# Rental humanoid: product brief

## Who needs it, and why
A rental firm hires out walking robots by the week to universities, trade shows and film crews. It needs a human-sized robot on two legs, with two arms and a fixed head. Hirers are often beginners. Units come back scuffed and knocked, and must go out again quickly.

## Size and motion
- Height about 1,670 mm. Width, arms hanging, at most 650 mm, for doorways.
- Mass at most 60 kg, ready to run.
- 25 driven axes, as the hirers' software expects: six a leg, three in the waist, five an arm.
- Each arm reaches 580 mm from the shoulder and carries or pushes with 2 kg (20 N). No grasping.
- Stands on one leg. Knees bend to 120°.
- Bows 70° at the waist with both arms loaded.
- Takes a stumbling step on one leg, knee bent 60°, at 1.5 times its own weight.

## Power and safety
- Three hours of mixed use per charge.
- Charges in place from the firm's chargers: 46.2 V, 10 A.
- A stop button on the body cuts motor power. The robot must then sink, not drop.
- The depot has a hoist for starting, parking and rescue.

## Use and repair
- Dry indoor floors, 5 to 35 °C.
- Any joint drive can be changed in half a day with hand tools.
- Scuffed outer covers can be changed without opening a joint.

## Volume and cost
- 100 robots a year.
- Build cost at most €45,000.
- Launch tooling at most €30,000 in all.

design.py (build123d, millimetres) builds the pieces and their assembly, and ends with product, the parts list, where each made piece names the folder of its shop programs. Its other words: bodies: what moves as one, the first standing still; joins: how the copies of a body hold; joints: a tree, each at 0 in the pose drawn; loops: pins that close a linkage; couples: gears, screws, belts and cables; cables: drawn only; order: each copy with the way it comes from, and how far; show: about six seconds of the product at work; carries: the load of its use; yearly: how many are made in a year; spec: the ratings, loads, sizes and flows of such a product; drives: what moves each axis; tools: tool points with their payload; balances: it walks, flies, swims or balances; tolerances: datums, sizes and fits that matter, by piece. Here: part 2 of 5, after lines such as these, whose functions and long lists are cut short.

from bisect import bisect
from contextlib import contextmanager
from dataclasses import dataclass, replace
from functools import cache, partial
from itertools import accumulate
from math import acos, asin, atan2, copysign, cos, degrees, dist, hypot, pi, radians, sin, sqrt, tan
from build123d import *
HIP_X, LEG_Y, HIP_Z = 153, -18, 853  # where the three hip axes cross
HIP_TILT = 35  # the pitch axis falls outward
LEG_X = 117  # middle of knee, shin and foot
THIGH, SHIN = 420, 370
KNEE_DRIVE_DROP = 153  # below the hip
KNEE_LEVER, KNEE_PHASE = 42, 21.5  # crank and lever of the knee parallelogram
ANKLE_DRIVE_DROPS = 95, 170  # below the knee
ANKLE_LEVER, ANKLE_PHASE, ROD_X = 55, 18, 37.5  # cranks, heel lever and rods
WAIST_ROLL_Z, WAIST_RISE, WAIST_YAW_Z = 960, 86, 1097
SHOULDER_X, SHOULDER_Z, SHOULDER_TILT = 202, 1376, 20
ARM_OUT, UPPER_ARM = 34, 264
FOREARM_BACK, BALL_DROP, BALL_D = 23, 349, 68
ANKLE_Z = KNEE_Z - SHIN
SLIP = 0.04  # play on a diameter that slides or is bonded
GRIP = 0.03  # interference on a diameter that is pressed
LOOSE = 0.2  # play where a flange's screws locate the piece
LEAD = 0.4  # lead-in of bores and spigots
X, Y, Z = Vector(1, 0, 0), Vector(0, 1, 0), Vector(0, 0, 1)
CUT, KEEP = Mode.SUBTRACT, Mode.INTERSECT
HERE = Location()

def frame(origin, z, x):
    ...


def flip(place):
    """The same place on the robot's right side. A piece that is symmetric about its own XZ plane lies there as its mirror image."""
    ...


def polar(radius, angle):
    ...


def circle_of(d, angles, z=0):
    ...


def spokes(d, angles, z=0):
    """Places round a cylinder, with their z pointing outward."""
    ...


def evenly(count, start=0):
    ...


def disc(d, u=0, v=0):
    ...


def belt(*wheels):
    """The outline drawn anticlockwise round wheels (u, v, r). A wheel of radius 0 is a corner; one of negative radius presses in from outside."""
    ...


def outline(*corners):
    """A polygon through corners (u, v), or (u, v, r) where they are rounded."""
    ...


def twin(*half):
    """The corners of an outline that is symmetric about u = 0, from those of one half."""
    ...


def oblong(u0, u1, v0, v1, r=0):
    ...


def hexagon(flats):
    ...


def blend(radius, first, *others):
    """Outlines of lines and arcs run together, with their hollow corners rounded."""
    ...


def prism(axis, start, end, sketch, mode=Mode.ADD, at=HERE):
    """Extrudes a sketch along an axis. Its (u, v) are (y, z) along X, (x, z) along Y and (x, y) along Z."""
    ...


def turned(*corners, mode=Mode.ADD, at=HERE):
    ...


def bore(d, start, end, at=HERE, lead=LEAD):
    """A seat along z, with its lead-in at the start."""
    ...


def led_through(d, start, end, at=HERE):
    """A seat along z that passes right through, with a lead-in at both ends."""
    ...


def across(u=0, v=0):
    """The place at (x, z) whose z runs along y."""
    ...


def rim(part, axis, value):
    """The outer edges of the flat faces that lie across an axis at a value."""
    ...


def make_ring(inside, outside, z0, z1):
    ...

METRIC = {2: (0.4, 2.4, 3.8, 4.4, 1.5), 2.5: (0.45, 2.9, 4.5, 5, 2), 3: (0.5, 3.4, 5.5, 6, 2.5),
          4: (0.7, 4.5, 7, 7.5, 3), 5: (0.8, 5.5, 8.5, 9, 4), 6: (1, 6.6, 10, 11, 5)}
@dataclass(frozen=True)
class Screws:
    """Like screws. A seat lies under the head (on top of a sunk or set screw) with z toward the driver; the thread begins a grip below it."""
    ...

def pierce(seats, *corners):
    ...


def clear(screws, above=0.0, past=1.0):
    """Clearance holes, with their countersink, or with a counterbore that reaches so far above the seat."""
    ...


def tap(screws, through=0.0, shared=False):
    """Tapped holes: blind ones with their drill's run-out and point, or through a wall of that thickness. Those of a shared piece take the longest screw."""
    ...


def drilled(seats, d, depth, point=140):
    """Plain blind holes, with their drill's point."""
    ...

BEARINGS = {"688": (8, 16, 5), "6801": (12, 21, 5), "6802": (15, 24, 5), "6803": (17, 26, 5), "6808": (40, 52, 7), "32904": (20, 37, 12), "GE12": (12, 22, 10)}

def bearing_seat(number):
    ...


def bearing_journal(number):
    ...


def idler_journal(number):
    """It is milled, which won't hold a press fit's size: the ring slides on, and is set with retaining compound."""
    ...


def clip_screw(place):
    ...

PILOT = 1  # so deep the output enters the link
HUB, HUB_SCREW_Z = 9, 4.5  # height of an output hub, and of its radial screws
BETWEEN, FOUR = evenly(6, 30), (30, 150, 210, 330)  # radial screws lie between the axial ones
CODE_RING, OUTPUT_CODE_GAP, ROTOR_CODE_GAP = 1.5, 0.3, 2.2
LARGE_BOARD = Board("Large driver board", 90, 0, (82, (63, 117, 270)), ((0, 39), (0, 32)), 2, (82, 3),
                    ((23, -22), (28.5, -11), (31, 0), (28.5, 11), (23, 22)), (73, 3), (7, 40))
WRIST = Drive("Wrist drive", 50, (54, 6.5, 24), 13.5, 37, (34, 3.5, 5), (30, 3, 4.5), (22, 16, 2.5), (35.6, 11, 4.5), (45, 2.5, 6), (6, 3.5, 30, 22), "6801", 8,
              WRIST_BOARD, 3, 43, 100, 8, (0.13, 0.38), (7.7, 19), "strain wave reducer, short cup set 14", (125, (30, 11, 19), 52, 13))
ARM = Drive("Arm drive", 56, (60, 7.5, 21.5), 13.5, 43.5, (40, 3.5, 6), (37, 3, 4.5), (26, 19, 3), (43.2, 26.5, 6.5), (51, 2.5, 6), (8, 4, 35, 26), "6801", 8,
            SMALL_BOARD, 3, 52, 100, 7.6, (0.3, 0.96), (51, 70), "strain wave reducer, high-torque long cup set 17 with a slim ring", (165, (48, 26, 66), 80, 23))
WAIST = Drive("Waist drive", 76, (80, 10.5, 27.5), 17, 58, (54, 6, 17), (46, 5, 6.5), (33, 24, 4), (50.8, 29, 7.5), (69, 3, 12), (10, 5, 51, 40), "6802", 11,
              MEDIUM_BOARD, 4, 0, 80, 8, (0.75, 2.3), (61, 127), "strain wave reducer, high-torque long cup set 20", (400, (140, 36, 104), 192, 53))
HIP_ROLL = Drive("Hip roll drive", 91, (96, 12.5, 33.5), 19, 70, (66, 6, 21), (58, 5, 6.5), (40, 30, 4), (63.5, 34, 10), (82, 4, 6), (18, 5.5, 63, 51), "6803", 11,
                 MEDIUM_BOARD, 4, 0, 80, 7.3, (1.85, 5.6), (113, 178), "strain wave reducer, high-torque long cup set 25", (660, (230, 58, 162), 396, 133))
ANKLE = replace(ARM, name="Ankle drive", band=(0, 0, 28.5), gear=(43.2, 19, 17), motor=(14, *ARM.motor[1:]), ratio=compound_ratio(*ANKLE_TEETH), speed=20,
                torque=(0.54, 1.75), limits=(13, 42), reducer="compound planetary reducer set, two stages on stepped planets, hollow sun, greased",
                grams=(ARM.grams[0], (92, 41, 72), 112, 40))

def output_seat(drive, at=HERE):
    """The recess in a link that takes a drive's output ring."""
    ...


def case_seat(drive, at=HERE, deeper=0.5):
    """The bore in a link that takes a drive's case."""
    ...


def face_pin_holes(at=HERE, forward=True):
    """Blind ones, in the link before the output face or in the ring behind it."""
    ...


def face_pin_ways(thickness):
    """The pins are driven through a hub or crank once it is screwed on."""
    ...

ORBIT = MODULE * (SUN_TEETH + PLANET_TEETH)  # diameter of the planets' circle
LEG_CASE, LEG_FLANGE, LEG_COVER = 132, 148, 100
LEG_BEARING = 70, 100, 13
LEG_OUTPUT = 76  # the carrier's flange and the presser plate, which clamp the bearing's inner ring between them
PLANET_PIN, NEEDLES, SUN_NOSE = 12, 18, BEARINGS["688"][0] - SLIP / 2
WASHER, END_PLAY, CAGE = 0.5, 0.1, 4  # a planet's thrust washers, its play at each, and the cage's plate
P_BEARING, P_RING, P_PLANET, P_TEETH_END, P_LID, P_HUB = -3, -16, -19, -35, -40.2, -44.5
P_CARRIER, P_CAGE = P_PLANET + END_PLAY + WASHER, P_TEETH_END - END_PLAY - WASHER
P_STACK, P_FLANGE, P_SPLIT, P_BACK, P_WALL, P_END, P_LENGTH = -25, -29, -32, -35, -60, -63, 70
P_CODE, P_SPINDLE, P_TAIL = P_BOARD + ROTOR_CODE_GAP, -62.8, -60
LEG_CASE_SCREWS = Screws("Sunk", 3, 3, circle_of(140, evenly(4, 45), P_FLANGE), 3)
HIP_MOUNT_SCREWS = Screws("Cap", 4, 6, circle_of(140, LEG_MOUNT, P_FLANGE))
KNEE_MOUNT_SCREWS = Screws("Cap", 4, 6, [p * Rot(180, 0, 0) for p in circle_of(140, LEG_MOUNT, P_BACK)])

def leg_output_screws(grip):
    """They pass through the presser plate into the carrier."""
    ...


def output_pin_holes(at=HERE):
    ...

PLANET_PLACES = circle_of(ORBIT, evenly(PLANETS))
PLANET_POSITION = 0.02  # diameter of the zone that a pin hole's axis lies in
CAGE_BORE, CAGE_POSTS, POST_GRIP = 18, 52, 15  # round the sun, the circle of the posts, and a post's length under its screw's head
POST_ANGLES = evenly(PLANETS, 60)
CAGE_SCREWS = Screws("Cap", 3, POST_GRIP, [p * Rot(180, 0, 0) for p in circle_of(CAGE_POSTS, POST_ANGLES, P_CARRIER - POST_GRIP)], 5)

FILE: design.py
def make_planet_cage():
    """It slips over the pins. Its three posts are screwed to the carrier, and so set the planets' end play."""
    with BuildPart() as cage:
        prism(Z, P_CAGE, P_CAGE - CAGE, disc(ORBIT + 20) - disc(CAGE_BORE))
        for angle in POST_ANGLES:
            prism(Z, P_CAGE, P_CARRIER, disc(10, *polar(CAGE_POSTS / 2, angle)))
        for place in PLANET_PLACES:
            bore(PLANET_PIN + SLIP, P_CAGE, P_CAGE - CAGE, place)
        clear(CAGE_SCREWS, 2 * CAGE)
    return cage.part


def planet_pin_holes(z, *datums):
    """The three pins stand in both carrier and cage, so each has its holes reamed in one set-up, to close positions."""
    return {"general": "ISO 2768-mK", "datums": [list(datum) for datum in datums],
            "features": [{"at": [place.position.X, place.position.Y, z], "size": "H7", "position": PLANET_POSITION} for place in PLANET_PLACES]}


TOLERANCES = {"Carrier": planet_pin_holes(P_RING, (LEG_OUTPUT / 2 - 1, 0, P_RING), ((LEG_BEARING[0] - SLIP / 2) / 2, 0, (P_BEARING + P_RING) / 2)),
              "Planet cage": planet_pin_holes(P_CAGE - CAGE / 2, (-CAGE_POSTS / 2, 0, P_CARRIER), (CAGE_BORE / 2, 0, P_CAGE - CAGE / 2))}


def make_spindle_magnet():
    """A disc on the axis, over its chip, with a socket for the spindle."""
    d = LARGE_BOARD.magnets[0]
    with BuildPart() as magnet:
        turned((0, P_SPINDLE - CODE_RING), (d, P_SPINDLE - CODE_RING), (d, P_SPINDLE + 0.9), (3 + SLIP, P_SPINDLE + 0.9), (3 + SLIP, P_SPINDLE), (0, P_SPINDLE))
    return magnet.part


def make_pin(d, length):
    with BuildPart() as pin:
        turned((0, 0), (d, 0, 0.5), (d, length, 0.5), (0, length))
    return pin.part


def make_roller_ring(outer):
    inside, outside, width = LEG_BEARING
    return make_ring(*((84.7, outside) if outer else (inside, 83.7)), P_BEARING - width, P_BEARING)


# ================================================================ pelvis and hip
HIP = Vector(HIP_X, LEG_Y, HIP_Z)
PITCH_AXIS = Vector(cos(radians(HIP_TILT)), 0, -sin(radians(HIP_TILT)))
AT_PITCH = frame(HIP, PITCH_AXIS, Y)  # cradle and hip bracket: z runs outward along the pitch axis, x backward
AT_CARRIER = frame(HIP, Z, Y)
AT_PELVIS = Pos(0, LEG_Y, WAIST_ROLL_Z)
PITCH_FACE, ROLL_FACE, YAW_FACE = 70, 51, 47  # from the hip centre to the three output faces
PITCH_DRIVE = Pos(0, 0, -PITCH_FACE)
ROLL_DRIVE = frame((ROLL_FACE, 0, 0), -X, Z)
ROLL_OUTPUT = frame((ROLL_FACE, 0, 0), -X, Y)  # in the carrier
YAW_DRIVE = frame((0, 0, -YAW_FACE), -Z, X)
CRADLE_FLOOR, CRADLE_EARS, EAR_TOP, EAR_OUT = -133.5, -137, -150, 61
PELVIS_PLATE, PELVIS_BOSS, WAIST_ROLL_FACE = 8, 36, -53
WAIST_ROLL_DRIVE = frame((0, WAIST_ROLL_FACE - LEG_Y, 0), -Y, X)  # in the pelvis plate
ROLL_SLEEVE, ROLL_SLEEVE_LENGTH, YAW_SLEEVE = 102, 22, 86
ROLL_CASE_SCREWS = HIP_ROLL.case_screws(ROLL_SLEEVE, (30, 90, 270, 330)).at(ROLL_DRIVE)
YAW_CASE_SCREWS = WAIST.case_screws(YAW_SLEEVE, (90, 150, 210, 270)).at(YAW_DRIVE)
PITCH_OUTPUT_SCREWS = leg_output_screws(5.5).at(PITCH_DRIVE)
ROLL_OUTPUT_SCREWS = HIP_ROLL.output_screws(3.5).at(ROLL_OUTPUT)
WAIST_ROLL_SCREWS = WAIST.output_screws(5.5).at(WAIST_ROLL_DRIVE)
BRACKET_BASE, IDLER_ARM, IDLER_SHOULDER = -58, (-54, -44), -43.5
IDLER_ARM_SCREWS = Screws("Cap", 4, 5.5, [frame((IDLER_ARM[1] - 5.5, s, -64), -X, Z) for s in (-14, 0, 14)], 9)
IDLER_ROOT, IDLER_PIN = 29, (6, 16)  # half the width of the arm's root; two spring pins there take the bearing's side load, 5 kN each at the hip's peak torque
IDLER_PINS = [frame((IDLER_ARM[1], s, -64), -X, Z) for s in (-22, 22)]
EAR_SCREWS = [Screws("Cap", 5, 3, [frame((way * (EAR_OUT + 3), s, -143.5), X * way, Z) for s in (-26.25, -8.75, 8.75, 26.25)], 9) for way in (-1, 1)]
WING_ANGLES = 140, 165, 45
WING_SCREWS = Screws("Cap", 3, 2.5, spokes(LEG_FLANGE + 5, WING_ANGLES, -124), 5.5)
HIP_CAP_SCREWS = Screws("Sunk", 3, 3.8, spokes(YAW_SLEEVE + 7.6, (100, 260), 1), 4.5)
CENTRE_GUARD_SCREWS = Screws("Cap", 3, 4, [frame((x, -52, z), -Y, X) for x, z in ((-10, 30), (10, 30), (0, -38))])
# the two clips that hold the hip's cable loop, and the one that takes the waist's pull off the leg's supply
PELVIS_CLIP, BRACKET_CLIP = frame((EAR_OUT + PELVIS_PLATE, 0, -143.5), X, Z), frame((ROLL_FACE - HIP_ROLL.z_stop + ROLL_SLEEVE_LENGTH, 0, -63), X, -Z)
HORN = 42  # so far the rear plate reaches above the pitch axes
SUPPLY_CLIP = frame((EAR_OUT + PELVIS_PLATE / 2, HORN, -144.5), Y, Z)
IMU_Z = -30
IMU_SCREWS = Screws("Cap", 3, 3, [frame((x, EAR_OUT - 3, IMU_Z), -Y, X) for x in (-16, 16)], 5)


def make_hip_cradle():
    with BuildPart() as cradle:
        prism(Z, P_BACK - PITCH_FACE, CRADLE_EARS, disc(LEG_FLANGE))
        prism(Z, CRADLE_EARS, EAR_TOP, oblong(-EAR_OUT, EAR_OUT, -36, 36, 4))
        prism(Z, P_BACK - PITCH_FACE, EAR_TOP, oblong(-80, 80, -70, 70), KEEP)  # flats, where the two cradles meet
        bore(LEG_CASE + LOOSE, P_BACK - PITCH_FACE, CRADLE_FLOOR)
        prism(Z, CRADLE_FLOOR, EAR_TOP, disc(LEG_COVER + 4), CUT)
        tap(HIP_MOUNT_SCREWS.at(PITCH_DRIVE))
        clear(replace(LEG_CASE_SCREWS, kind="Cap").at(PITCH_DRIVE), past=4.5)  # for their tips
        for screws in EAR_SCREWS:
            tap(screws, 15)
        tap(WING_SCREWS, 8)
        tap(replace(WING_SCREWS, seats=spokes(LEG_FLANGE + 5, [-angle for angle in WING_ANGLES], -124)), 8)
    return cradle.part


def in_vee(depth, along):
    """(x, z) in a pelvis plate of a point so far behind the hip centre on the pitch axis, and so far above that axis."""
    return tuple((AT_PELVIS.inverse() * AT_PITCH * Pos(0, along, -depth)).position)[::2]


def vee_foot(depth):
    x, z = in_vee(depth, 0)
    return 0, z - x / tan(radians(HIP_TILT))


def ear_holes(screws):
    for place in AT_PITCH, flip(AT_PITCH):
        clear(screws.at(AT_PELVIS.inverse() * place), 6, 0)


def make_pelvis_front():
    face, back = WAIST_ROLL_FACE - LEG_Y, -EAR_OUT
    with BuildPart() as plate:
        prism(Y, back - PELVIS_PLATE, back, outline(*twin((*vee_foot(137.5), 4), (*in_vee(137.5, 64), 3), (*in_vee(146, 66), 3),
                                                          (*in_vee(154, 38), 20), (*vee_foot(154), 6))))
        prism(Y, back, face + PILOT, blend(8, disc(2 * PELVIS_BOSS), outline(*twin((*vee_foot(150.5), 5), (*in_vee(150.5, 36), 3), (20, 0)))))
        prism(Y, back, -48, outline(*twin((*vee_foot(154), 6), in_vee(154, 38), (60, 60))), CUT)
        output_seat(WAIST, WAIST_ROLL_DRIVE)
        prism(Y, back, face, disc(30), CUT)
        clear(WAIST_ROLL_SCREWS, 10)
        ear_holes(EAR_SCREWS[0])
        tap(CENTRE_GUARD_SCREWS, 14)
    return plate.part


def make_pelvis_rear():
    """Ties the cradles together behind, and carries the inertial unit"""
    with BuildPart() as plate:
        prism(Y, EAR_OUT, EAR_OUT + PELVIS_PLATE, outline(*twin((*vee_foot(137.5), 4), (*in_vee(137.5, HORN), 2), (*in_vee(154, HORN), 2), (30, -14, 15))))
        ear_holes(EAR_SCREWS[1])
        tap(IMU_SCREWS, PELVIS_PLATE)
        tap(clip_screw(AT_PELVIS.inverse() * AT_PITCH * PELVIS_CLIP).both(), PELVIS_PLATE)
        tap(clip_screw(AT_PELVIS.inverse() * AT_PITCH * SUPPLY_CLIP).both())
    return plate.part


def make_hip_bracket():
    front = ROLL_FACE - HIP_ROLL.z_stop
    with BuildPart() as bracket:
        prism(Z, -PITCH_FACE, BRACKET_BASE, blend(12, disc(84), outline(*twin((IDLER_ROOT, IDLER_ARM[1]), (34, 0), (34, front + ROLL_SLEEVE_LENGTH))).rotate(Axis.Z, -90)))
        prism(X, front, front + ROLL_SLEEVE_LENGTH, belt((0, 0, ROLL_SLEEVE / 2), (-34, BRACKET_BASE, 0), (34, BRACKET_BASE, 0)))
        prism(X, front, front + ROLL_SLEEVE_LENGTH, disc(HIP_ROLL.case + SLIP), CUT)  # no cutter reaches its mouth: the drive's case has the lead-in
        clear(PITCH_OUTPUT_SCREWS, 10)
        output_pin_holes(PITCH_DRIVE)
        clear(ROLL_CASE_SCREWS)
        tap(IDLER_ARM_SCREWS)
        drilled(IDLER_PINS, IDLER_PIN[0], IDLER_PIN[1] / 2 + 0.5)
        tap(clip_screw(BRACKET_CLIP))
    return bracket.part


def make_hip_idler_arm():
    with BuildPart() as arm:
        prism(X, *IDLER_ARM, belt((0, 0, 15), (2 - IDLER_ROOT, 2 - PITCH_FACE, 2), (IDLER_ROOT - 2, 2 - PITCH_FACE, 2)))
        chamfer(rim(arm.part, X, IDLER_ARM[0]), 1)
        bore(bearing_seat("GE12"), IDLER_ARM[1], IDLER_ARM[0] + 2, frame((0, 0, 0), X, Y))
        prism(X, *IDLER_ARM, disc(19), CUT)
        clear(IDLER_ARM_SCREWS, 6, 0)
        pierce(IDLER_PINS, (0, 0), (IDLER_PIN[0], 0), (IDLER_PIN[0], 11), (0, 11))
        on_face = lambda *spots: [frame((IDLER_ARM[0], y, z), -X, Z) for y, z in spots]
        drilled(on_face((-12, -15), (0, -18), (12, -15)), 2.5, 4)
        drilled(on_face((0, -31), (0, -45)), 1.6, 3)
    return arm.part


def carrier_plan(room=0):
    return belt((0, 0, YAW_SLEEVE / 2 + room), (41, -38.5 - room, 0), (41, 38.5 + room, 0))


def make_yaw_carrier():
    low, top = -YAW_FACE - WAIST.z_stop, 10
    with BuildPart() as carrier:
        prism(Z, low, top, blend(6, carrier_plan(), oblong(-YAW_SLEEVE / 2, 0, -11, 11)))
        prism(X, 41, ROLL_FACE + PILOT, disc(76))
        prism(X, -YAW_SLEEVE / 2, IDLER_SHOULDER, disc(14.8))
        prism(X, IDLER_SHOULDER, IDLER_SHOULDER - BEARINGS["GE12"][2], disc(idler_journal("GE12")))
        case_seat(WAIST, YAW_DRIVE)
        output_seat(HIP_ROLL, ROLL_OUTPUT)
        clear(ROLL_OUTPUT_SCREWS, 100)
        clear(YAW_CASE_SCREWS)
        tap(HIP_CAP_SCREWS, 5)
        prism(X, IDLER_ARM[0], -36, disc(5.5), CUT)
        prism(X, 41.5, ROLL_FACE, disc(12), CUT)
        prism(Z, 0, 40, disc(8, 46.5), CUT)
    return carrier.part


# ================================================================ thigh; its origin is the hip centre, z up, y outward, x forward
AT_THIGH = frame(HIP, Z, -Y)
OFFSET = LEG_X - HIP_X  # the knee lies inside the hip
THIGH_IN, THIGH_OUT, THIGH_R, THIGH_FLOOR, THIGH_TOP = -44, 5, 77, -25, -72
KNEE_HALF, CHEEK, KNEE_R = 14.5, 13, 28
KNEE_FACE = THIGH_OUT + P_FLANGE
LINK_Y, LINK_W, KNEE_PIN, LINK_EYE, CRANK = -39.5, 12, 16, 26, 9
LEVER = polar(KNEE_LEVER, 90 - KNEE_PHASE)  # forward, up
KNEE_DRIVE = frame((0, KNEE_FACE, -KNEE_DRIVE_DROP), -Y, (LEVER[0], 0, LEVER[1]))  # x points to the crank pin
KNEE_REAR = Rot(0, 0, -90)  # the drive's rear half is turned so, with its plugs on top
HEAD_D = 80
RIB_END = -118  # the head's rib ends in a land of 2, short of running out on the thigh
YAW_OUTPUT = YAW_DRIVE * Rot(0, 0, 30)
YAW_OUTPUT_SCREWS = WAIST.output_screws(7.5).at(YAW_OUTPUT)  # the inner three are reached from the knee drive's bore, before that drive goes in
CHEEK_SPIGOT, SPIGOT_DEPTH = 10, 4  # round each of the cheek's screws: they locate it and take the link's force
AXLE_COLLAR = 26, 1.5
HEAD_SCREWS = Screws("Cap", 5, 8, [Pos(x, y, THIGH_TOP + 8) for x in (-15.5, 15.5) for y in (-21, -2)], 8)
CHEEK_POSTS = (43, -319), (-42, -317)
CHEEK_SCREWS = Screws("Cap", 6, 8.5 + SPIGOT_DEPTH, [frame((x, THIGH_IN - 8, z), -Y, X) for x, z in CHEEK_POSTS], 12.5)
INNER_GUARD_SCREWS = Screws("Cap", 3, 3, [frame((x, THIGH_IN - 3, z), -Y, X) for x, z in ((71, -165), (-71, -165), (50, -272), (-50, -272))])
OUTER_GUARD_SCREWS = Screws("Cap", 3, 3, [frame((x, OFFSET + KNEE_HALF + CHEEK + 3, z), Y, X) for x, z in ((20, -385), (-20, -385))])
KNEE_GUARD_SCREWS = Screws("Cap", 3, 3, [frame((x, THIGH_OUT + 3, -KNEE_DRIVE_DROP - 81), Y, X) for x in (-40, 40)])
CRANK_SCREWS = leg_output_screws(CRANK - 6)
CRANK_PIN_END, LINK_WASHER = KNEE_FACE - LINK_Y + LINK_W / 2 + 0.2, 1.5
LINK_SCREW = Screws("Cap", 5, LINK_WASHER, [Pos(KNEE_LEVER, 0, CRANK_PIN_END + LINK_WASHER)], 8.5)


def knee_end(way):
    """The outer face of a knee cheek, with z pointing away from the shin."""
    return frame((0, OFFSET + way * (KNEE_HALF + CHEEK), -THIGH), Y * way, Z)


# The two caps are tied through the hollow axle, so the bearings' thrust goes round through them and not into the fork.
# A peel shim at each cup sets the pair's preload, 0.03 mm
KNEE_CAP, KNEE_SHIM, AXLE_BORE, TIE, TIE_BOSS = 5, CHEEK - BEARINGS["32904"][2], 12, 11, 3
KNEE_CAP_SCREWS = Screws("Sunk", 3, KNEE_CAP, circle_of(48, evenly(3), KNEE_CAP), 7)
TIE_SCREW = Screws("Sunk", 6, KNEE_CAP + TIE_BOSS, [Pos(0, 0, KNEE_CAP)])


# the thigh's outer face, as (y, z); and its rear edge, scooped for the ankle drive of the folded shin
THIGH_SIDE = (THIGH_OUT, -200), (THIGH_OUT, -241), (-15, -318, 30), (-15, -338, 10), (OFFSET + KNEE_HALF + CHEEK, -352), (OFFSET + KNEE_HALF + CHEEK, -460)
# room for the ankle's crank and rod when the knee is folded
CRANK_ROOM = (-75, -252), (-20, -298, 20), (1, -320, 10), (1, -370, 10), (-27, -380, 30), (-75, -425)
KNEE_OUTLINE = (*CHEEK_POSTS[1], 7), (-66, -352, -35), (0, -THIGH, KNEE_R), (27, -388, 12)
# So many degrees past straight, well short of the parallelogram's dead centre, the lever's rear flank lies flat on a lug in the fork
KNEE_OVERRUN, LEVER_ROOT = 2, 19
LEVER_TAPER = degrees(asin((LEVER_ROOT - LINK_EYE / 2) / KNEE_LEVER))
KNEE_STOP = Pos(0, 0, -THIGH) * Rot(0, KNEE_PHASE + LEVER_TAPER - KNEE_OVERRUN, 0) * Pos(-LEVER_ROOT)  # on that flank; z runs along it
STOP_LUG = (0, 29, 2), (0, 54, 3), (-20, 54, 3), (-20, 36, 3)


def make_thigh_head():
    """The flange on the yaw drive's output, with the rib that runs down the front of the thigh."""
    with BuildPart() as head:
        prism(Z, -YAW_FACE + PILOT, RIB_END, blend(14, disc(HEAD_D), belt((52, 0, 19), (0, 0, 19))))
        prism(Y, -50, 50, blend(8, disc(2 * THIGH_R + 0.4, 0, -KNEE_DRIVE_DROP), oblong(-30, 30, -120, THIGH_TOP)), CUT)
        prism(X, -50, 80, outline((41, -58), (22, -72, 10), (19.5, -130), (45, -130)), CUT)
        output_seat(WAIST, YAW_DRIVE)
        clear(YAW_OUTPUT_SCREWS, 30)
        clear(HEAD_SCREWS, 18, 0)
        prism(Z, -YAW_FACE, -58, disc(20, 0, 6), CUT)  # the cable bends aside in it
        prism(Z, -YAW_FACE, THIGH_TOP, disc(10, 0, 12), CUT)
        drilled([frame((71, 0, z), X, Z) for z in (-62, -77, -92)], 2.4, 5)
        drilled(spokes(HEAD_D, (40, 60, 80, -40, -60, -80), -52.5), 3.3, 4, 118)
    return head.part


def make_thigh():
    drop, cheek, slit = -KNEE_DRIVE_DROP, OFFSET + KNEE_HALF, LINK_Y + LINK_W / 2 + 1
    side = belt((0, drop, THIGH_R), *KNEE_OUTLINE)
    with BuildPart() as thigh:
        prism(Y, THIGH_IN, THIGH_OUT, blend(8.2, side, oblong(-29.8, 29.8, -120, THIGH_TOP)))
        prism(X, -80, 80, outline((20, -200), *THIGH_SIDE, (20, -460)), CUT)
        prism(Y, THIGH_IN, THIGH_FLOOR, belt((0, drop, LEG_CASE / 2 + 1), (-25, -322, 8), (26, -330, 8)), CUT)  # room for crank and link
        prism(Y, THIGH_IN, cheek, outline((33, -326, 5.5), (31, -367), (50, -367), (50, -460), (-50, -460), (-50, -326)), CUT)  # fork
        prism(Y, THIGH_IN, slit, oblong(20, 60, -390, -326), CUT)  # the link's slit
        prism(Y, cheek, slit, outline(*STOP_LUG), at=KNEE_STOP)
        prism(Y, THIGH_OUT, -20, outline(*twin((38, -240, 8), (28, -312, 8))), CUT)
        prism(Y, OFFSET + 22.5, THIGH_OUT, outline(*CRANK_ROOM), CUT)
        bore(LEG_CASE + SLIP, P_FLANGE, 1, KNEE_DRIVE)  # a close fit, which takes the link's force off the flange's screws
        bore(bearing_seat("32904"), 0, -CHEEK, knee_end(1))
        for x, z in CHEEK_POSTS:
            bore(CHEEK_SPIGOT + SLIP, THIGH_IN, THIGH_IN + SPIGOT_DEPTH + 0.5, across(x, z))
        for seat in YAW_OUTPUT_SCREWS.seats:
            if seat.position.Y < THIGH_OUT:
                prism(Z, THIGH_TOP, -100, disc(METRIC[YAW_OUTPUT_SCREWS.d][3], seat.position.X, seat.position.Y), CUT)
        tap(KNEE_MOUNT_SCREWS.at(KNEE_DRIVE))
        tap(KNEE_CAP_SCREWS.at(knee_end(1)))
        for screws in CHEEK_SCREWS, INNER_GUARD_SCREWS, OUTER_GUARD_SCREWS, KNEE_GUARD_SCREWS:
            tap(screws)
        tap(HEAD_SCREWS, 18)
    return thigh.part


def knee_pilot(d, size, at=HERE, hand=1):
    """The knee drive's case and its bore in the thigh are gauged, so that every drive slides in."""
    face, skin = ([p.X, hand * p.Y, p.Z] for p in ((at * Pos(r, 0, z)).position for r, z in ((d / 2 + 2, P_FLANGE), (d / 2, P_FLANGE / 2))))
    return {"general": "ISO 2768-mK", "datums": [face], "features": [{"at": skin, "size": size}]}


TOLERANCES |= {"Leg drive front housing": knee_pilot(LEG_CASE, "h7"),
               "Left thigh": knee_pilot(LEG_CASE + SLIP, "JS7", KNEE_DRIVE), "Right thigh": knee_pilot(LEG_CASE + SLIP, "JS7", KNEE_DRIVE, -1)}


def make_knee_cheek():
    inner = OFFSET - KNEE_HALF
    with BuildPart() as cheek:
        prism(Y, inner, inner - 8, belt((*CHEEK_POSTS[0], 7.5), *KNEE_OUTLINE))
        for post in CHEEK_POSTS:
            prism(Y, inner, THIGH_IN, disc(13, *post))
            prism(Y, THIGH_IN, THIGH_IN + SPIGOT_DEPTH, disc(CHEEK_SPIGOT, *post))
        prism(Y, inner, inner - CHEEK, disc(2 * KNEE_R, 0, -THIGH))
        prism(Y, THIGH_IN, inner - 8, outline(*twin((35, -300), (22, -348, 10))), CUT)
        prism(Y, inner - 2.5, inner - 8, outline(*twin((22, -358, 5), (20, -386, 5))), CUT)
        bore(bearing_seat("32904"), 0, -CHEEK, knee_end(-1))
        tap(KNEE_CAP_SCREWS.at(knee_end(-1)))
        clear(CHEEK_SCREWS, 8, 0)
    return cheek.part


def tie_reach(inner):
    """The inner cap's stem reaches through the axle, and is drawn against the outer cap's boss."""
    return 2 * (KNEE_HALF + CHEEK) - TIE_BOSS if inner else TIE_BOSS


def make_knee_cap_blank(inner):
    with BuildPart() as blank:
        turned((0, KNEE_CAP), (2 * KNEE_R, KNEE_CAP, 0.5), (2 * KNEE_R, 0), (TIE, 0, -0.8), (TIE, -tie_reach(inner), 0.3), (0, -tie_reach(inner)))
    return blank.part


def make_knee_cap(inner):
    with BuildPart() as cap:
        add(make_knee_cap_blank(inner))
        clear(KNEE_CAP_SCREWS, past=0)
        if inner:
            tap(TIE_SCREW.at(Pos(0, 0, -tie_reach(inner) - TIE_BOSS) * Rot(180, 0, 0)))
        else:
            clear(TIE_SCREW, past=0)
    return cap.part

def make_knee_axle():
    """It is pressed into the shin up to its collar."""
    half, d, (collar, width) = KNEE_HALF + BEARINGS["32904"][2], bearing_journal("32904"), AXLE_COLLAR
    with BuildPart() as axle:
        turned((AXLE_BORE, -half), (d, -half, 0.5), (d, KNEE_HALF - width), (collar, KNEE_HALF - width), (collar, KNEE_HALF), (d, KNEE_HALF), (d, half, 0.5), (AXLE_BORE, half))
    return axle.part


def make_knee_crank():
    """The pin is in one piece with the web."""
    with BuildPart() as crank:
        prism(Z, 0, CRANK, belt((0, 0, 37), (KNEE_LEVER, 0, 17)))
        prism(Z, CRANK, CRANK_PIN_END - LINK_W - 0.4, disc(22, KNEE_LEVER))
        prism(Z, CRANK, CRANK_PIN_END, disc(KNEE_PIN, KNEE_LEVER))
        prism(Z, 0, CRANK, disc(36), CUT)
        clear(CRANK_SCREWS, 7, 0)
        tap(LINK_SCREW)
        output_pin_holes()
    return crank.part


def make_headed_pin(d, length, head, height=2):
    """Its head's underside lies on z = 0 and its shank points down."""
    with BuildPart() as pin:
        turned((0, height - 0.6), (head - 7, height - 0.6), (head - 7, height), (head, height, 0.5), (head, 0), (d, 0), (d, -length, 0.5), (0, -length))
    return pin.part


def make_knee_link():
    """Its origin is the lower eye. It bows round the knee's hub and then in behind the thigh's front wall, and is deepest where it bows most"""
    span = THIGH - KNEE_DRIVE_DROP
    rear, front = ((-6, 0), (-0.5, 43, 15), (-41, 88, 30), (-8, span)), ((8, span), (8, 190, 100), (-10.8, 86, 30), (17, 42, 30), (9, 0))
    with BuildPart() as link:
        prism(Y, -LINK_W / 2, LINK_W / 2, blend(12, outline(*rear, *front), disc(LINK_EYE), disc(LINK_EYE, 0, span)))
        for z in (0, span):
            bore(KNEE_PIN + 2, LINK_W / 2, -LINK_W / 2, across(0, z))
    return link.part


def make_bush(d, length, flange=0):
    with BuildPart() as bush:
        turned((d + 0.05, 0), (d + 2, 0), (d + 2, -length, 0.3), (d + 0.05, -length))
        if flange:
            turned((d + 0.05, 0), (flange, 0), (flange, 1), (d + 0.05, 1))
    return bush.part


# ================================================================ shin; its origin is the knee centre, axes as the thigh's
AT_SHIN = AT_THIGH * Pos(0, OFFSET, -THIGH)
ANKLE_FACE, SHIN_RIB, SHIN_RING = 25, 7, 65
ANKLE_DRIVES = [frame((0, way * ANKLE_FACE, -drop), Y * way, -X) for way, drop in zip((1, -1), ANKLE_DRIVE_DROPS)]
ANKLE_CASE_SCREWS = [ANKLE.case_screws(SHIN_RING, FOUR).at(place) for place in ANKLE_DRIVES]  # clear of the rings' narrowest section
FORK_IN, FORK_OUT, FORK_R, ANKLE_PIN = 14, 23, 16, 10
HEEL = polar(ANKLE_LEVER, ANKLE_PHASE)  # backward, up
SLOT_Y, SLOT_W, SLOT_FLOOR = LINK_Y - OFFSET, LINK_W + 1, ((32, 25.5), (12, 25.5), (-11.5, 6.6), (-13, 2))  # for the knee link


def make_shin():
    upper, lower = (-d for d in ANKLE_DRIVE_DROPS)
    boss = KNEE_HALF - 0.5
    knee = blend(12, disc(52), belt((0, 0, LEVER_ROOT), (*LEVER, LINK_EYE / 2)), oblong(-19, 19, upper, 0), disc(SHIN_RING, 0, upper))
    rib = outline(*twin((SHIN_RING / 2, upper), (SHIN_RING / 2, lower - 8, 40), (22, lower - 42, 60), (13, 45 - SHIN)))
    arch = outline(*twin((SHIN_RIB, 70 - SHIN), (SHIN_RIB, 54 - SHIN, 10), (FORK_OUT, 36 - SHIN, 14), (FORK_OUT, -SHIN - FORK_R)))
    with BuildPart() as shin:
        prism(X, -FORK_R, FORK_R, arch)
        prism(Y, -FORK_OUT, FORK_OUT, belt((0, -SHIN, FORK_R), (13, 45 - SHIN, 0), (13, 70 - SHIN, 0), (-13, 70 - SHIN, 0), (-13, 45 - SHIN, 0)), KEEP)
        prism(Y, -SHIN_RIB, SHIN_RIB, rib)
        prism(Y, -boss, boss, knee)
        prism(Y, -boss, boss, disc(SHIN_RING, 0, lower))
        prism(Y, -KNEE_HALF, 0, disc(AXLE_COLLAR[0]))
        prism(Y, KNEE_HALF - AXLE_COLLAR[1], boss, disc(AXLE_COLLAR[0] + 1), CUT)
        prism(X, -20, 20, outline(*twin((FORK_IN, -SHIN - 20), (FORK_IN, 32 - SHIN, 12))), CUT)
        prism(Y, SLOT_Y - SLOT_W / 2, SLOT_Y + SLOT_W / 2, outline(*SLOT_FLOOR, (SLOT_FLOOR[-1][0], -58), (-40, -58), (-40, 60), (32, 60)), CUT)
        bore(20 - GRIP, KNEE_HALF - AXLE_COLLAR[1], -KNEE_HALF, across())
        bore(KNEE_PIN - GRIP, -boss, boss, across(*LEVER))
        led_through(ANKLE_PIN + 2, -FORK_OUT, FORK_OUT, across(0, -SHIN))
        for z in -244, -256:
            prism(Y, -SHIN_RIB, SHIN_RIB, disc(2.2, 0, z), CUT)
        for z, screws in zip((upper, lower), ANKLE_CASE_SCREWS):
            led_through(ANKLE.case + SLIP, -boss, boss, across(0, z))
            side = copysign(1, screws.seats[0].position.Y)
            for angle in FOUR:  # the rib is eased for the screws' heads
                relief = belt((*polar(SHIN_RING / 2, angle), 5), (*polar(SHIN_RING, angle), 5)) - disc(SHIN_RING + 0.4)
                prism(Y, side * (SHIN_RIB - 3), side * SHIN_RIB, relief.translate((0, z)), CUT)
            clear(screws)
    return shin.part


# ankle linkage
ANKLE_CRANK, BALL_HALF, ROD_END, ROD_START, ROD_D = 6, 6.5, 36, 25, 10  # the rod end's shank ends, and the rod begins, so far from the ball's centre
ANKLE_CRANK_SCREWS = ANKLE.output_screws(3.5)
ROD_END_SCREW = Screws("Cap", 6, 2 * BALL_HALF, [Pos(0, 0, BALL_HALF)], ANKLE_CRANK + PILOT)  # from the ball's centre


def make_ankle_crank():
    with BuildPart() as crank:
        prism(Z, -PILOT, ANKLE_CRANK, blend(15, disc(48), belt((0, 0, 13), (ANKLE_LEVER, 0, 7))))
        output_seat(ANKLE)
        prism(Z, 0, ANKLE_CRANK, disc(10), CUT)
        clear(ANKLE_CRANK_SCREWS, 4)
        face_pin_ways(ANKLE_CRANK)
        tap(ROD_END_SCREW.at(Pos(ANKLE_LEVER, 0, ROD_X - ANKLE_FACE)), ANKLE_CRANK + PILOT)
    return crank.part


def make_rod_end_body():
    """The bolt runs along z and the shank along -x."""
    with BuildPart() as eye:
        prism(Z, -3.2, 3.2, belt((0, 0, 10), (-13, 0, 4)))
        prism(X, -13, -ROD_END, disc(6))
        Sphere(7.55, mode=CUT)
    return eye.part


def make_rod_end_ball():
    with BuildPart() as ball:
        Sphere(7.5)
        prism(Z, -BALL_HALF, BALL_HALF, disc(8.4))
        prism(Z, -BALL_HALF, BALL_HALF, disc(16) - disc(6.05), KEEP)
    return ball.part


def rod_length(drop):
    return SHIN - drop - 2 * ROD_START


def make_push_rod(drop):
    """Thick enough not to buckle under the drive's peak torque."""
    length = rod_length(drop)
    with BuildPart() as rod:
        prism(Z, -length, 0, disc(ROD_D))
        tap(Screws("Cap", 6, 0, [HERE, Pos(0, 0, -length) * Rot(180, 0, 0)]))
    return rod.part


def make_jam_nut():
    with BuildPart() as nut:
        prism(Z, 0, 3, hexagon(10))
        prism(Z, 0, 3, disc(6), CUT)
    return nut.part


# ================================================================ foot; its origin is the ankle centre, axes as the thigh's
AT_FOOT = AT_SHIN * Pos(0, 0, -SHIN)
CROSS = FORK_IN - 0.5
PIN_SEATS = spokes(2 * FORK_OUT, evenly(4))
PAD_TOP, PLATE_TOP, TOE_TOP = -27, -33, -44
PLATE, TOE_PLATE = 11, 6  # thickness from heel to instep, and under the toes
FOOT_PLAN = (168, 0), (161, 25), (137, 43), (104, 48), (68, 44), (30, 31), (0, 32), (-30, 35), (-54, 24), (-63, 0)
PAD_SCREWS = Screws("Sunk", 4, 6, [Pos(x, y, PAD_TOP) for x in (41, 10) for y in (-19, 19)], 6)
HEEL_SCREWS = Screws("Sunk", 4, 6, [Pos(x, y, PAD_TOP) for x in (-31.5, -41) for y in (-12.5, 12.5)], 6)
HEEL_BALLS = [frame((-HEEL[0], way * ROD_X, HEEL[1]), Y * way, Z) for way in (1, -1)]


def make_ankle_cross():
    with BuildPart() as cross:
        prism(Y, -CROSS, CROSS, oblong(-CROSS, CROSS, -10, 10, 3))
        for axis in X, Y:  # each pair of pins shares a bore
            led_through(ANKLE_PIN - GRIP, -CROSS, CROSS, frame((0, 0, 0), axis, Z))
    return cross.part


def make_foot_bracket():
    plan = outline(*((x, y, r) for y, x, r in twin((26, 48, 7), (26, 32, 8), (21, 23, 8), (26, 15, 5), (26, 3, 4), (12, -2, 5), (12, -FORK_OUT, 2))))
    with BuildPart() as bracket:
        prism(Z, PLATE_TOP, PAD_TOP, plan)
        for way in (1, -1):
            prism(X, way * FORK_IN, way * FORK_OUT, belt((0, 0, 10), (-10, PAD_TOP, 0), (10, PAD_TOP, 0)))
        prism(X, -30, 30, disc(ANKLE_PIN + 2), CUT)
        drilled([frame((FORK_OUT, 0, -15), X, Z)], 2.2, 3)
        clear(PAD_SCREWS, past=0)
        pierce([Pos(x, y, PAD_TOP) for x in (29, 36, 43) for y in (-10.5, -3.5, 3.5, 10.5)], (0, 0), (2.9, 0), (2.9, -6), (0, -6))
    return bracket.part


def make_heel_post():
    """Takes the two push rods"""
    x, z = -HEEL[0], HEEL[1]
    with BuildPart() as post:
        prism(Z, PLATE_TOP, PAD_TOP, outline((-26.5, -19, 5), (-26.5, 19, 5), (-55, 18, 5), (-55, -18, 5)))
        prism(Y, -6, 6, belt((x, z, 7), (-55, PAD_TOP, 0), (-33, PAD_TOP, 0), (-33, PAD_TOP + 4, -4)))
        prism(Y, BALL_HALF - ROD_X, ROD_X - BALL_HALF, disc(12, x, z))
        clear(HEEL_SCREWS, past=0)
        for ball in HEEL_BALLS:
            tap(ROD_END_SCREW.at(ball))
    return post.part


def foot_plan(inset=0):
    points = [Vector(x, y) for x, y in FOOT_PLAN] + [Vector(x, -y) for x, y in FOOT_PLAN[-2:0:-1]]
    ways = [(points[(k + 1) % len(points)] - points[k - 1]).normalized() for k in range(len(points))]
    return Face(Wire([Edge.make_spline([p + Z.cross(way) * inset for p, way in zip(points, ways)], periodic=True)]))


def above_instep(heel=0, toes=0):
    """All that lies above a face so far under the foot's top, which falls from the instep to the toes."""
    return outline((-80, PLATE_TOP - heel), (50, PLATE_TOP - heel), (100, TOE_TOP - toes), (180, TOE_TOP - toes), (180, 0), (-80, 0))


def make_foot_plate():
    """Its holes are blind, so the underside, which the push of the toes stretches to 45 MPa, is unbroken."""
    with BuildPart() as plate:
        prism(Z, TOE_TOP - TOE_PLATE, PLATE_TOP, foot_plan(5))
        prism(Y, -60, 60, above_instep(), CUT)
        prism(Y, -60, 60, above_instep(PLATE, TOE_PLATE), KEEP)
        prism(Z, -60, 0, belt((100, 0, 1.6), (175, 0, 1.6)), CUT)  # the split toe
        tap(PAD_SCREWS)
        tap(HEEL_SCREWS)
    return plate.part


def make_sole():
    with BuildPart() as sole:
        prism(Z, -ANKLE_Z, PLATE_TOP, foot_plan())
        prism(Y, -60, 60, above_instep(0.5, 0.5), CUT)
        with BuildPart(mode=CUT):
            prism(Z, -ANKLE_Z, 0, foot_plan(4.6))
            prism(Y, -60, 60, above_instep(PLATE, TOE_PLATE), KEEP)
    return sole.part


# ================================================================ waist; the housing's origin is on the roll axis, the yoke's on the pitch axis
AT_WAIST, AT_YOKE, AT_TORSO = Pos(0, 0, WAIST_ROLL_Z), Pos(0, 0, WAIST_ROLL_Z + WAIST_RISE), Pos(0, 0, WAIST_YAW_Z)
WAIST_SLEEVE, YOKE_IN, YOKE_OUT, YOKE_UNDER, WAIST_CABLE_X = 83, 45, 57, 42.5, -37
WAIST_ROOM, WAIST_WALL, IDLER_BORE = 7.5, 3.5, 36  # behind the pitch drive's cap; its plug's cores bend in the idler's journal
YOKE_TOP = WAIST_YAW_Z + PILOT - WAIST_ROLL_Z - WAIST_RISE
ROLL_IN_WAIST = frame((0, WAIST_ROLL_FACE, 0), -Y, Z)
PITCH_IN_YOKE = frame((YOKE_IN + PILOT, 0, 0), X, -Y)
PITCH_IN_WAIST = Pos(0, 0, WAIST_RISE) * PITCH_IN_YOKE
YAW_IN_TORSO = frame((0, 0, 0), -Z, X)
YAW_IN_YOKE = Pos(0, 0, YOKE_TOP - PILOT) * YAW_IN_TORSO
WAIST_CASE_SCREWS = [WAIST.case_screws(WAIST_SLEEVE, angles).at(place)
                     for place, angles in ((ROLL_IN_WAIST, (90, 150, 210, 270)), (PITCH_IN_WAIST, (30, 210, 270, 330)))]
WAIST_PITCH_SCREWS = WAIST.output_screws(5.5).at(PITCH_IN_YOKE)
WAIST_YAW_SCREWS = WAIST.output_screws(3.5).at(YAW_IN_YOKE)
YOKE_CHEEK_SCREWS = Screws("Cap", 4, 7.5, [frame((-YOKE_IN - 7.5, y, 47), -X, Y) for y in (-32, -11, 11, 32)], 9)
WAIST_COVER_SCREWS = Screws("Cap", 3, 4, [frame((YOKE_OUT + 4, y, 33), X, Y) for y in (-27, 27)])
WAIST_CLIP = frame((4, WAIST_SLEEVE / 2, 62), Y, X)  # it holds the waist's supply and the inertial unit's lead, below their loop


def make_waist_housing():
    front, right, r = WAIST_ROLL_FACE - WAIST.z_stop, YOKE_IN + PILOT + WAIST.z_stop, WAIST_SLEEVE / 2
    left = YOKE_IN + PILOT - WAIST.length - WAIST_ROOM - WAIST_WALL
    with BuildPart() as housing:
        prism(X, -50, 50, blend(12, belt((0, WAIST_RISE, r), (r - 3, 58, 3)), oblong(front, 22, -50, WAIST_RISE)))
        prism(Y, -50, 50, blend(12, disc(WAIST_SLEEVE), outline((left + 22, 0), (right, 0), (right, 140), (left, 140), (left, 48))), KEEP)
        prism(X, left, -YOKE_IN, disc(BEARINGS["6808"][0] + 3.5, 0, WAIST_RISE))
        prism(X, -YOKE_IN, -YOKE_IN - 7, disc(idler_journal("6808"), 0, WAIST_RISE))
        case_seat(WAIST, ROLL_IN_WAIST)
        case_seat(WAIST, PITCH_IN_WAIST, WAIST_ROOM)
        prism(X, -60, 0, disc(IDLER_BORE, 0, WAIST_RISE), CUT)
        prism(Y, 30, 45, disc(7, WAIST_CABLE_X, WAIST_RISE), CUT)
        prism(Y, -r, 1.2 - r, oblong(left - 2, -17, WAIST_RISE - 15, WAIST_RISE + 15), CUT)  # a flat, with three holes
        for d, x, z in (6.5, -32, 2), (2.2, -22.5, 0), (2.2, -22.5, 6):
            prism(Y, -r, -30, disc(d, x, WAIST_RISE + z), CUT)
        tap(clip_screw(WAIST_CLIP))
        for screws in WAIST_CASE_SCREWS:
            clear(screws)
    return housing.part


def yoke_side():
    return belt((0, 0, 32), (38, YOKE_TOP - 4, 4), (-38, YOKE_TOP - 4, 4))


def make_waist_yoke():
    with BuildPart() as yoke:
        prism(X, -YOKE_IN, YOKE_OUT, yoke_side())
        prism(X, -YOKE_IN, YOKE_IN, oblong(-50, 50, -40, YOKE_UNDER), CUT)
        output_seat(WAIST, PITCH_IN_YOKE)
        output_seat(WAIST, YAW_IN_YOKE)
        prism(X, YOKE_IN, YOKE_OUT, disc(30), CUT)
        prism(Z, YOKE_UNDER, YOKE_TOP, disc(30), CUT)
        clear(WAIST_PITCH_SCREWS, 6)
        clear(WAIST_YAW_SCREWS, 5)
        tap(YOKE_CHEEK_SCREWS)
        tap(WAIST_COVER_SCREWS)
    return yoke.part


def make_waist_cheek():
    with BuildPart() as cheek:
        prism(X, -YOKE_IN, -YOKE_OUT, yoke_side())
        bore(bearing_seat("6808"), YOKE_IN, YOKE_IN + 7, frame((0, 0, 0), -X, Y))
        prism(X, -YOKE_IN, -YOKE_OUT, disc(BEARINGS["6808"][1] - 5), CUT)
        clear(YOKE_CHEEK_SCREWS, 5, 0)
        tap(WAIST_COVER_SCREWS.at(Rot(0, 0, 180)))
    return cheek.part


# ================================================================ torso
DECK, ROOF, ROOF_T = 82, 270, 8
BAY, SIDE_T, FRONT_Y, BACK_Y, BACK_T = 62, 6, -62, 70, 4
BASE_D = 156
SIDE_OUT = BAY + SIDE_T
LIFT_EAR = 30  # the lifting eye's ear is so wide, and stands so high above the roof, where no guard covers it
SIDE_FOOT, SIDE_CORNER = DECK - 12, 14  # a side plate's lower edge, and its front corner, which is rounded to lie inside the chest's wall
SHOULDER = Vector(SHOULDER_X, 0, SHOULDER_Z)
SHOULDER_AXIS = Vector(cos(radians(SHOULDER_TILT)), 0, sin(radians(SHOULDER_TILT)))
AT_SHOULDER = frame(SHOULDER, SHOULDER_AXIS, Y)  # mount and shoulder housing: z runs outward along the pitch axis, x backward
SHOULDER_FACE = 56
SHOULDER_DRIVE = Pos(0, 0, -SHOULDER_FACE)
MOUNT_Z = SHOULDER_Z - WAIST_YAW_Z - (SHOULDER_X - SIDE_OUT) * tan(radians(SHOULDER_TILT))  # where the pitch axis meets the side plate
MOUNT_CABLE = -133  # where the arm's cable enters the mount, behind the drive
MOUNT_BORE = 38  # through mount and side plate: the pitch drive's plugs are reached by it, and its cable turns in it
SIDE_IN_TORSO = frame((BAY, 0, 0), X, Z)  # side plate: x up, y forward, z outward
AT_SIDE = AT_TORSO * SIDE_IN_TORSO
TORSO_CASE_SCREWS = WAIST.case_screws(85).at(YAW_IN_TORSO)
BASE_SCREWS = Screws("Sunk", 4, SIDE_T, [Pos(DECK - 6, y, SIDE_T) for y in (-30, 0, 30)])
ROOF_SCREWS = Screws("Sunk", 4, SIDE_T, [Pos(ROOF + ROOF_T / 2 - 1, y, SIDE_T) for y in (-40, 40)])
MOUNT_SCREWS = Screws("Sunk", 5, SIDE_T, [Pos(MOUNT_Z) * p * Rot(180, 0, 0) for p in circle_of(50, evenly(4, 45))], 8)
BACK_SCREWS = Screws("Cap", 3, BACK_T, [frame((x, BACK_Y + BACK_T, z), Y, X) for x in (-65, 65) for z in (100, 255)])
CHEST_SIDE_SCREWS = Screws("Cap", 3, 4, [Pos(z, 48, SIDE_T + 4) for z in (105, 186)], SIDE_T - 2)  # these and the next end inside the plate, clear of the battery
BACK_SIDE_SCREWS = Screws("Cap", 3, 4, [Pos(z, -52, SIDE_T + 4) for z in (105, 180)], SIDE_T - 2)
NECK_SCREWS = Screws("Cap", 4, ROOF_T, [frame((x, y, ROOF), -Z, X) for x in (-14, 14) for y in (-10, 20)], 12)
SHOULDER_GUARD_SCREWS = Screws("Cap", 3, 4, [Pos(55, y, ROOF + ROOF_T + 4) for y in (-22, 22)])
SHOULDER_CASE_SCREWS = ARM.case_screws(64, (30, 150, 210, 330)).at(SHOULDER_DRIVE)
BATTERY_PLAY = 0.15  # to each side plate, so that its screws draw the plates against it
BATTERY = (BATTERY_PLAY - BAY, BAY - BATTERY_PLAY), (-66, 68), (DECK, DECK + 160)
BATTERY_SCREWS = Screws("Sunk", 4, SIDE_T + BATTERY_PLAY, [Pos(z, y, SIDE_T) for z, y in ((143, 36), (163, 42))], 6)  # reached through the chest's side windows
DOOR_SCREWS = Screws("Cap", 3, 7, [frame((x, BATTERY[1][0] - 7, z), -Y, X) for x in (-55, 55) for z in (91, 216)], 5)
CONTROL_SCREWS = Screws("Cap", 3, 4, [frame((x, BACK_Y + BACK_T + 4, z), Y, X) for x in (-54, 54) for z in (120, 240)], BACK_T)
CLAMP_Y, CLAMP_Z, CLAMP_CAP, CLAMP_CABLES = 88, 102, 7, ((-20, 7), (-8, 2.5), (0, 4.5), (8, 4.5), (20, 7))  # the cables that leave the torso: x, diameter
CLAMP_SCREWS = Screws("Cap", 3, CLAMP_Y + CLAMP_CAP - BACK_Y - BACK_T, [frame((x, CLAMP_Y + CLAMP_CAP, CLAMP_Z), Y, X) for x in (-46, 46)], BACK_T)
COMPUTER_Y = BACK_Y + BACK_T + 30
COMPUTER_SCREWS = Screws("Cap", 3, 3, [frame((x, COMPUTER_Y + 3, z), Y, X) for x in (-63, 63) for z in (150, 232)], 5)


def make_torso_base():
    low = -WAIST.z_stop
    with BuildPart() as base:
        turned((WAIST.case + SLIP, low, LEAD), (85, low, LEAD), (85, 48, -22), (BASE_D, DECK - 13), (BASE_D, DECK), (WAIST.case + SLIP, DECK, LEAD))
        prism(Z, low, DECK, oblong(-BAY, BAY, FRONT_Y, BACK_Y), KEEP)
        clear(TORSO_CASE_SCREWS)
        tap(BASE_SCREWS.at(SIDE_IN_TORSO).both())
        prism(Z, DECK - 9, DECK, oblong(-9, 9, 25, 85), CUT)  # the yaw drive's cable runs back under the battery
    return base.part


def make_torso_side():
    top, lift, ear = ROOF + ROOF_T, ROOF + ROOF_T + LIFT_EAR, LIFT_EAR - BACK_Y
    with BuildPart() as side:
        prism(Z, 0, SIDE_T, outline((SIDE_FOOT, -BACK_Y, 4), (lift, -BACK_Y, 14), (lift, ear, 14), (top, ear, 6),
                                    (top, -FRONT_Y, 4), (SIDE_FOOT, -FRONT_Y, SIDE_CORNER)))
        prism(Z, 0, SIDE_T, oblong(DECK + 12, 186, -38, 28, 12), CUT)
        prism(Z, 0, SIDE_T, disc(MOUNT_BORE, MOUNT_Z), CUT)
        prism(Z, 0, SIDE_T, disc(16, lift - LIFT_EAR / 2, ear - LIFT_EAR / 2), CUT)  # lifting eye
        for screws in BASE_SCREWS, ROOF_SCREWS, MOUNT_SCREWS, BATTERY_SCREWS:
            clear(screws, past=0)
        tap(CHEST_SIDE_SCREWS, SIDE_T)
        tap(BACK_SIDE_SCREWS, SIDE_T)
        tap(replace(BACK_SCREWS, seats=BACK_SCREWS.seats[2:]).at(SIDE_IN_TORSO.inverse()))
    return side.part


def make_torso_roof():
    with BuildPart() as roof:
        prism(Z, ROOF, ROOF + ROOF_T, oblong(-BAY, BAY, -50, BACK_Y, 3))
        prism(Z, ROOF, ROOF + ROOF_T, disc(USB_WAY), CUT)
        prism(Z, ROOF, ROOF + ROOF_T, oblong(-40, 40, 38, 60, 8), CUT)
        tap(ROOF_SCREWS.at(SIDE_IN_TORSO).both())
        clear(NECK_SCREWS, past=0)
        tap(SHOULDER_GUARD_SCREWS.both(), ROOF_T)
    return roof.part


def make_torso_back():
    with BuildPart() as back:
        prism(Y, BACK_Y, BACK_Y + BACK_T, oblong(-SIDE_OUT, SIDE_OUT, DECK + 4, ROOF - 4, 6))
        prism(Y, BACK_Y, BACK_Y + BACK_T, oblong(-40, 40, 245, 260, 6), CUT)
        prism(Y, BACK_Y, BACK_Y + BACK_T, oblong(-40, 40, 94, 110, 6), CUT)
        clear(BACK_SCREWS, past=0)
        tap(CONTROL_SCREWS, BACK_T)
        tap(CLAMP_SCREWS, BACK_T)
    return back.part


def make_cable_clamp(cap):
    """Base and cap squeeze the cables that leave the torso, so that the waist doesn't pull on their plugs."""
    with BuildPart() as clamp:
        prism(Y, CLAMP_Y, CLAMP_Y + CLAMP_CAP if cap else BACK_Y + BACK_T, oblong(-51, 51, CLAMP_Z - 5, CLAMP_Z + 5, 2))
        for x, d in CLAMP_CABLES:
            prism(Z, CLAMP_Z - 5, CLAMP_Z + 5, disc(0.85 * d, x, CLAMP_Y), CUT)
        clear(CLAMP_SCREWS, past=0)
    return clamp.part


def make_shoulder_mount_blank():
    stop = ARM.z_stop - SHOULDER_FACE
    with BuildPart() as blank:
        turned((MOUNT_BORE, -157), (74, -157), (74, -122), (68, -101), (65.5, -101), (64, -92), (64, stop, LEAD),
               (ARM.case + SLIP, stop, LEAD), (ARM.case + SLIP, -126), (MOUNT_BORE, -126))
    return blank.part


def make_shoulder_mount():
    wall = AT_SHOULDER.inverse() * AT_SIDE
    with BuildPart() as mount:
        add(make_shoulder_mount_blank())
        prism(Z, SIDE_T, -40, oblong(150, 300, -60, 60), CUT, wall)
        prism(Y, -40, 0, disc(7, 0, MOUNT_CABLE), CUT)
        clear(SHOULDER_CASE_SCREWS)
        tap(MOUNT_SCREWS.at(wall))
    return mount.part


def make_battery():
    with BuildPart() as pack:
        prism(Y, *BATTERY[1], oblong(*BATTERY[0], *BATTERY[2], 3))
        prism(Z, BATTERY[2][1], BATTERY[2][1] + 16, oblong(-12, 12, 45, 58))  # sockets: the button's in front; power and data behind
        prism(Y, -24, BATTERY[1][1], oblong(-22, 32, DECK - 5, DECK + 11, 3), CUT)  # a tunnel over the yaw drive's plugs and capacitors
        for z in 92, 96, 100, 187:  # grooves in its front
            prism(Y, BATTERY[1][0], BATTERY[1][0] + 1, oblong(-48, 48, z - 0.8, z + 0.8), CUT)
        tap(BATTERY_SCREWS.at(SIDE_IN_TORSO).both())
        tap(DOOR_SCREWS)
    return pack.part


def make_control_unit():
    """Fuses, precharge, contactor, braking clamp, converters, CAN channels, Ethernet switch and logic reserve, in a finned case with four posts for the computer."""
    y = BACK_Y + BACK_T
    with BuildPart() as unit:
        prism(Y, y, y + 4, oblong(-68, 68, 114, 244, 4))
        prism(Y, y, y + 24, oblong(-49, 49, 116, 242, 3))
        for seat in COMPUTER_SCREWS.seats:
            prism(Y, y, COMPUTER_Y, disc(8, seat.position.X, seat.position.Z))
        for x in range(-40, 41, 10):
            prism(Y, y + 24, y + 27, oblong(x - 1, x + 1, 122, 236))
        clear(CONTROL_SCREWS, past=0)
        tap(COMPUTER_SCREWS)
    return unit.part


def make_computer():
    with BuildPart() as computer:
        prism(Y, COMPUTER_Y, COMPUTER_Y + 3, oblong(-68, 68, 144, 238, 4))
        prism(Y, COMPUTER_Y, COMPUTER_Y + 38, oblong(-58, 58, 138, 250, 10))
        clear(COMPUTER_SCREWS, past=0)
    return computer.part


def make_inertial_unit():
    with BuildPart() as unit:
        prism(Y, EAR_OUT, EAR_OUT - 3, oblong(-19.5, 19.5, IMU_Z - 4, IMU_Z + 4, 3))
        prism(Y, EAR_OUT, EAR_OUT - 12, oblong(-12, 12, IMU_Z - 12, IMU_Z + 10, 2))
        clear(IMU_SCREWS, past=0)
    return unit.part


# ================================================================ arm
AT_BRACKET = frame(SHOULDER, Z, -Y)  # bracket, upper arm and elbow: z up, y outward, x forward
AT_UPPER_ARM = AT_BRACKET * Pos(0, ARM_OUT)
AT_ELBOW = AT_UPPER_ARM * Pos(0, 0, -UPPER_ARM)
SHOULDER_ROLL_FACE, SHOULDER_YAW_FACE, ELBOW_FACE = 35, 71, 35
ARM_SLEEVE, ARM_CUP, ARM_BORE, CHEEK_T = 62, 60, 28, 7.5
ROLL_IN_HOUSING = frame((-SHOULDER_ROLL_FACE, 0, 0), -X, Z)
ROLL_IN_BRACKET = frame((SHOULDER_ROLL_FACE, 0, 0), X, Z)
YAW_IN_ARM = Pos(0, 0, -SHOULDER_YAW_FACE)
YAW_IN_BRACKET = Pos(0, ARM_OUT) * YAW_IN_ARM
ELBOW_DRIVE = frame((0, -ELBOW_FACE, 0), -Y, Z)
PLUG_ROOM = 8.5  # behind the wrist drive's cap, for its capacitor and its plug
WRIST_FACE = -WRIST.length - 38
WRIST_DRIVE = frame((-FOREARM_BACK, 0, WRIST_FACE), -Z, X)
WRIST_TURN = 120  # its case is turned so far, which puts its plug under the cable's hole
PIN_HOLE = (0, 0), (2.6, 0), (2.6, -CHEEK_T - PILOT - 0.5), (0, -CHEEK_T - PILOT - 0.5)  # for the pin that sets a joint's zero
HOUSING_HUB_SCREWS = ARM.hub_screws(ARM_CUP, (30, 90, 270, 330)).at(SHOULDER_DRIVE)
SHOULDER_ROLL_SCREWS = ARM.output_screws(3.5).at(ROLL_IN_HOUSING)
BRACKET_CASE_SCREWS = ARM.case_screws(ARM_SLEEVE, (30, 90, 150, 330)).at(ROLL_IN_BRACKET)
BRACKET_HUB_SCREWS = ARM.hub_screws(ARM_CUP, FOUR).at(YAW_IN_BRACKET)
ARM_CASE_SCREWS = ARM.case_screws(64, FOUR).at(YAW_IN_ARM)
ELBOW_CASE_SCREWS = ARM.case_screws(ARM_SLEEVE, (30, 270, 330)).at(ELBOW_DRIVE)
ELBOW_SCREWS = ARM.output_screws(3.5).at(ELBOW_DRIVE)
WRIST_CASE_SCREWS = WRIST.case_screws(ARM_SLEEVE, FOUR).at(WRIST_DRIVE)
FOREARM_SCREWS = WRIST.hub_screws(50, FOUR)
ARM_FLAT, ARM_END = 23, 33.5  # the flats for the cheeks, and the tube's end above the elbow
TONGUE = 30
CHEEK_ARM_SCREWS = [Screws("Sunk", 4, 5, [frame((x, way * (ARM_FLAT + 5), 49.2), Y * way, X) for x in (-5, 5)], 7) for way in (-1, 1)]
CHEEK_PIN = 5  # two hidden spring pins, above and below the screws, take the elbow's torque
CHEEK_PINS = [[frame((0, way * (ARM_FLAT + 3.5), ARM_END + z), Y * way, X) for z in (5, TONGUE - 4.5)] for way in (-1, 1)]
COLLAR_Z, BALL_Z = WRIST_FACE + 288, WRIST_FACE + BALL_DROP  # along the wrist drive's axis
COLLAR_SCREWS = Screws("Sunk", 3, 6.8, spokes(39.6, evenly(6), COLLAR_Z), 5.5)


def make_shoulder_housing():
    """Its neck sits on the pitch hub; its cheek takes the roll drive's output."""
    mouth, front = -SHOULDER_FACE - 0.5, -SHOULDER_ROLL_FACE + PILOT
    with BuildPart() as housing:
        prism(Z, -42, 35, belt((0, 0, 31), (front - CHEEK_T + 2, 29, 2), (front - CHEEK_T + 2, -29, 2)))
        prism(X, -50, 40, belt((0, 0, 31), (-ARM_CUP / 2 - 0.3, -42, 0), (ARM_CUP / 2 + 0.3, -42, 0)), KEEP)
        prism(Y, -40, 40, outline((front - CHEEK_T, -33), (-32, -42), (-50, -42), (-50, -33)), CUT)
        prism(X, front, 40, blend(3, disc(ARM_SLEEVE + 3), oblong(-40, 40, -20, 40)), CUT)
        prism(X, -14.5, 40, oblong(-40, 40, -37, 40), CUT)
        prism(Z, mouth, -42, disc(ARM_CUP))
        bore(ARM.hub + SLIP, -0.5, HUB, SHOULDER_DRIVE)
        output_seat(ARM, ROLL_IN_HOUSING)
        prism(X, -50, -30, disc(ARM_BORE), CUT)
        prism(Z, -50, -25, disc(10), CUT)
        pierce([ROLL_IN_HOUSING * p for p in circle_of(52, evenly(12, 15), CHEEK_T)], *PIN_HOLE)
        clear(HOUSING_HUB_SCREWS)
        clear(SHOULDER_ROLL_SCREWS, 4)
        face_pin_holes(ROLL_IN_HOUSING)
    return housing.part
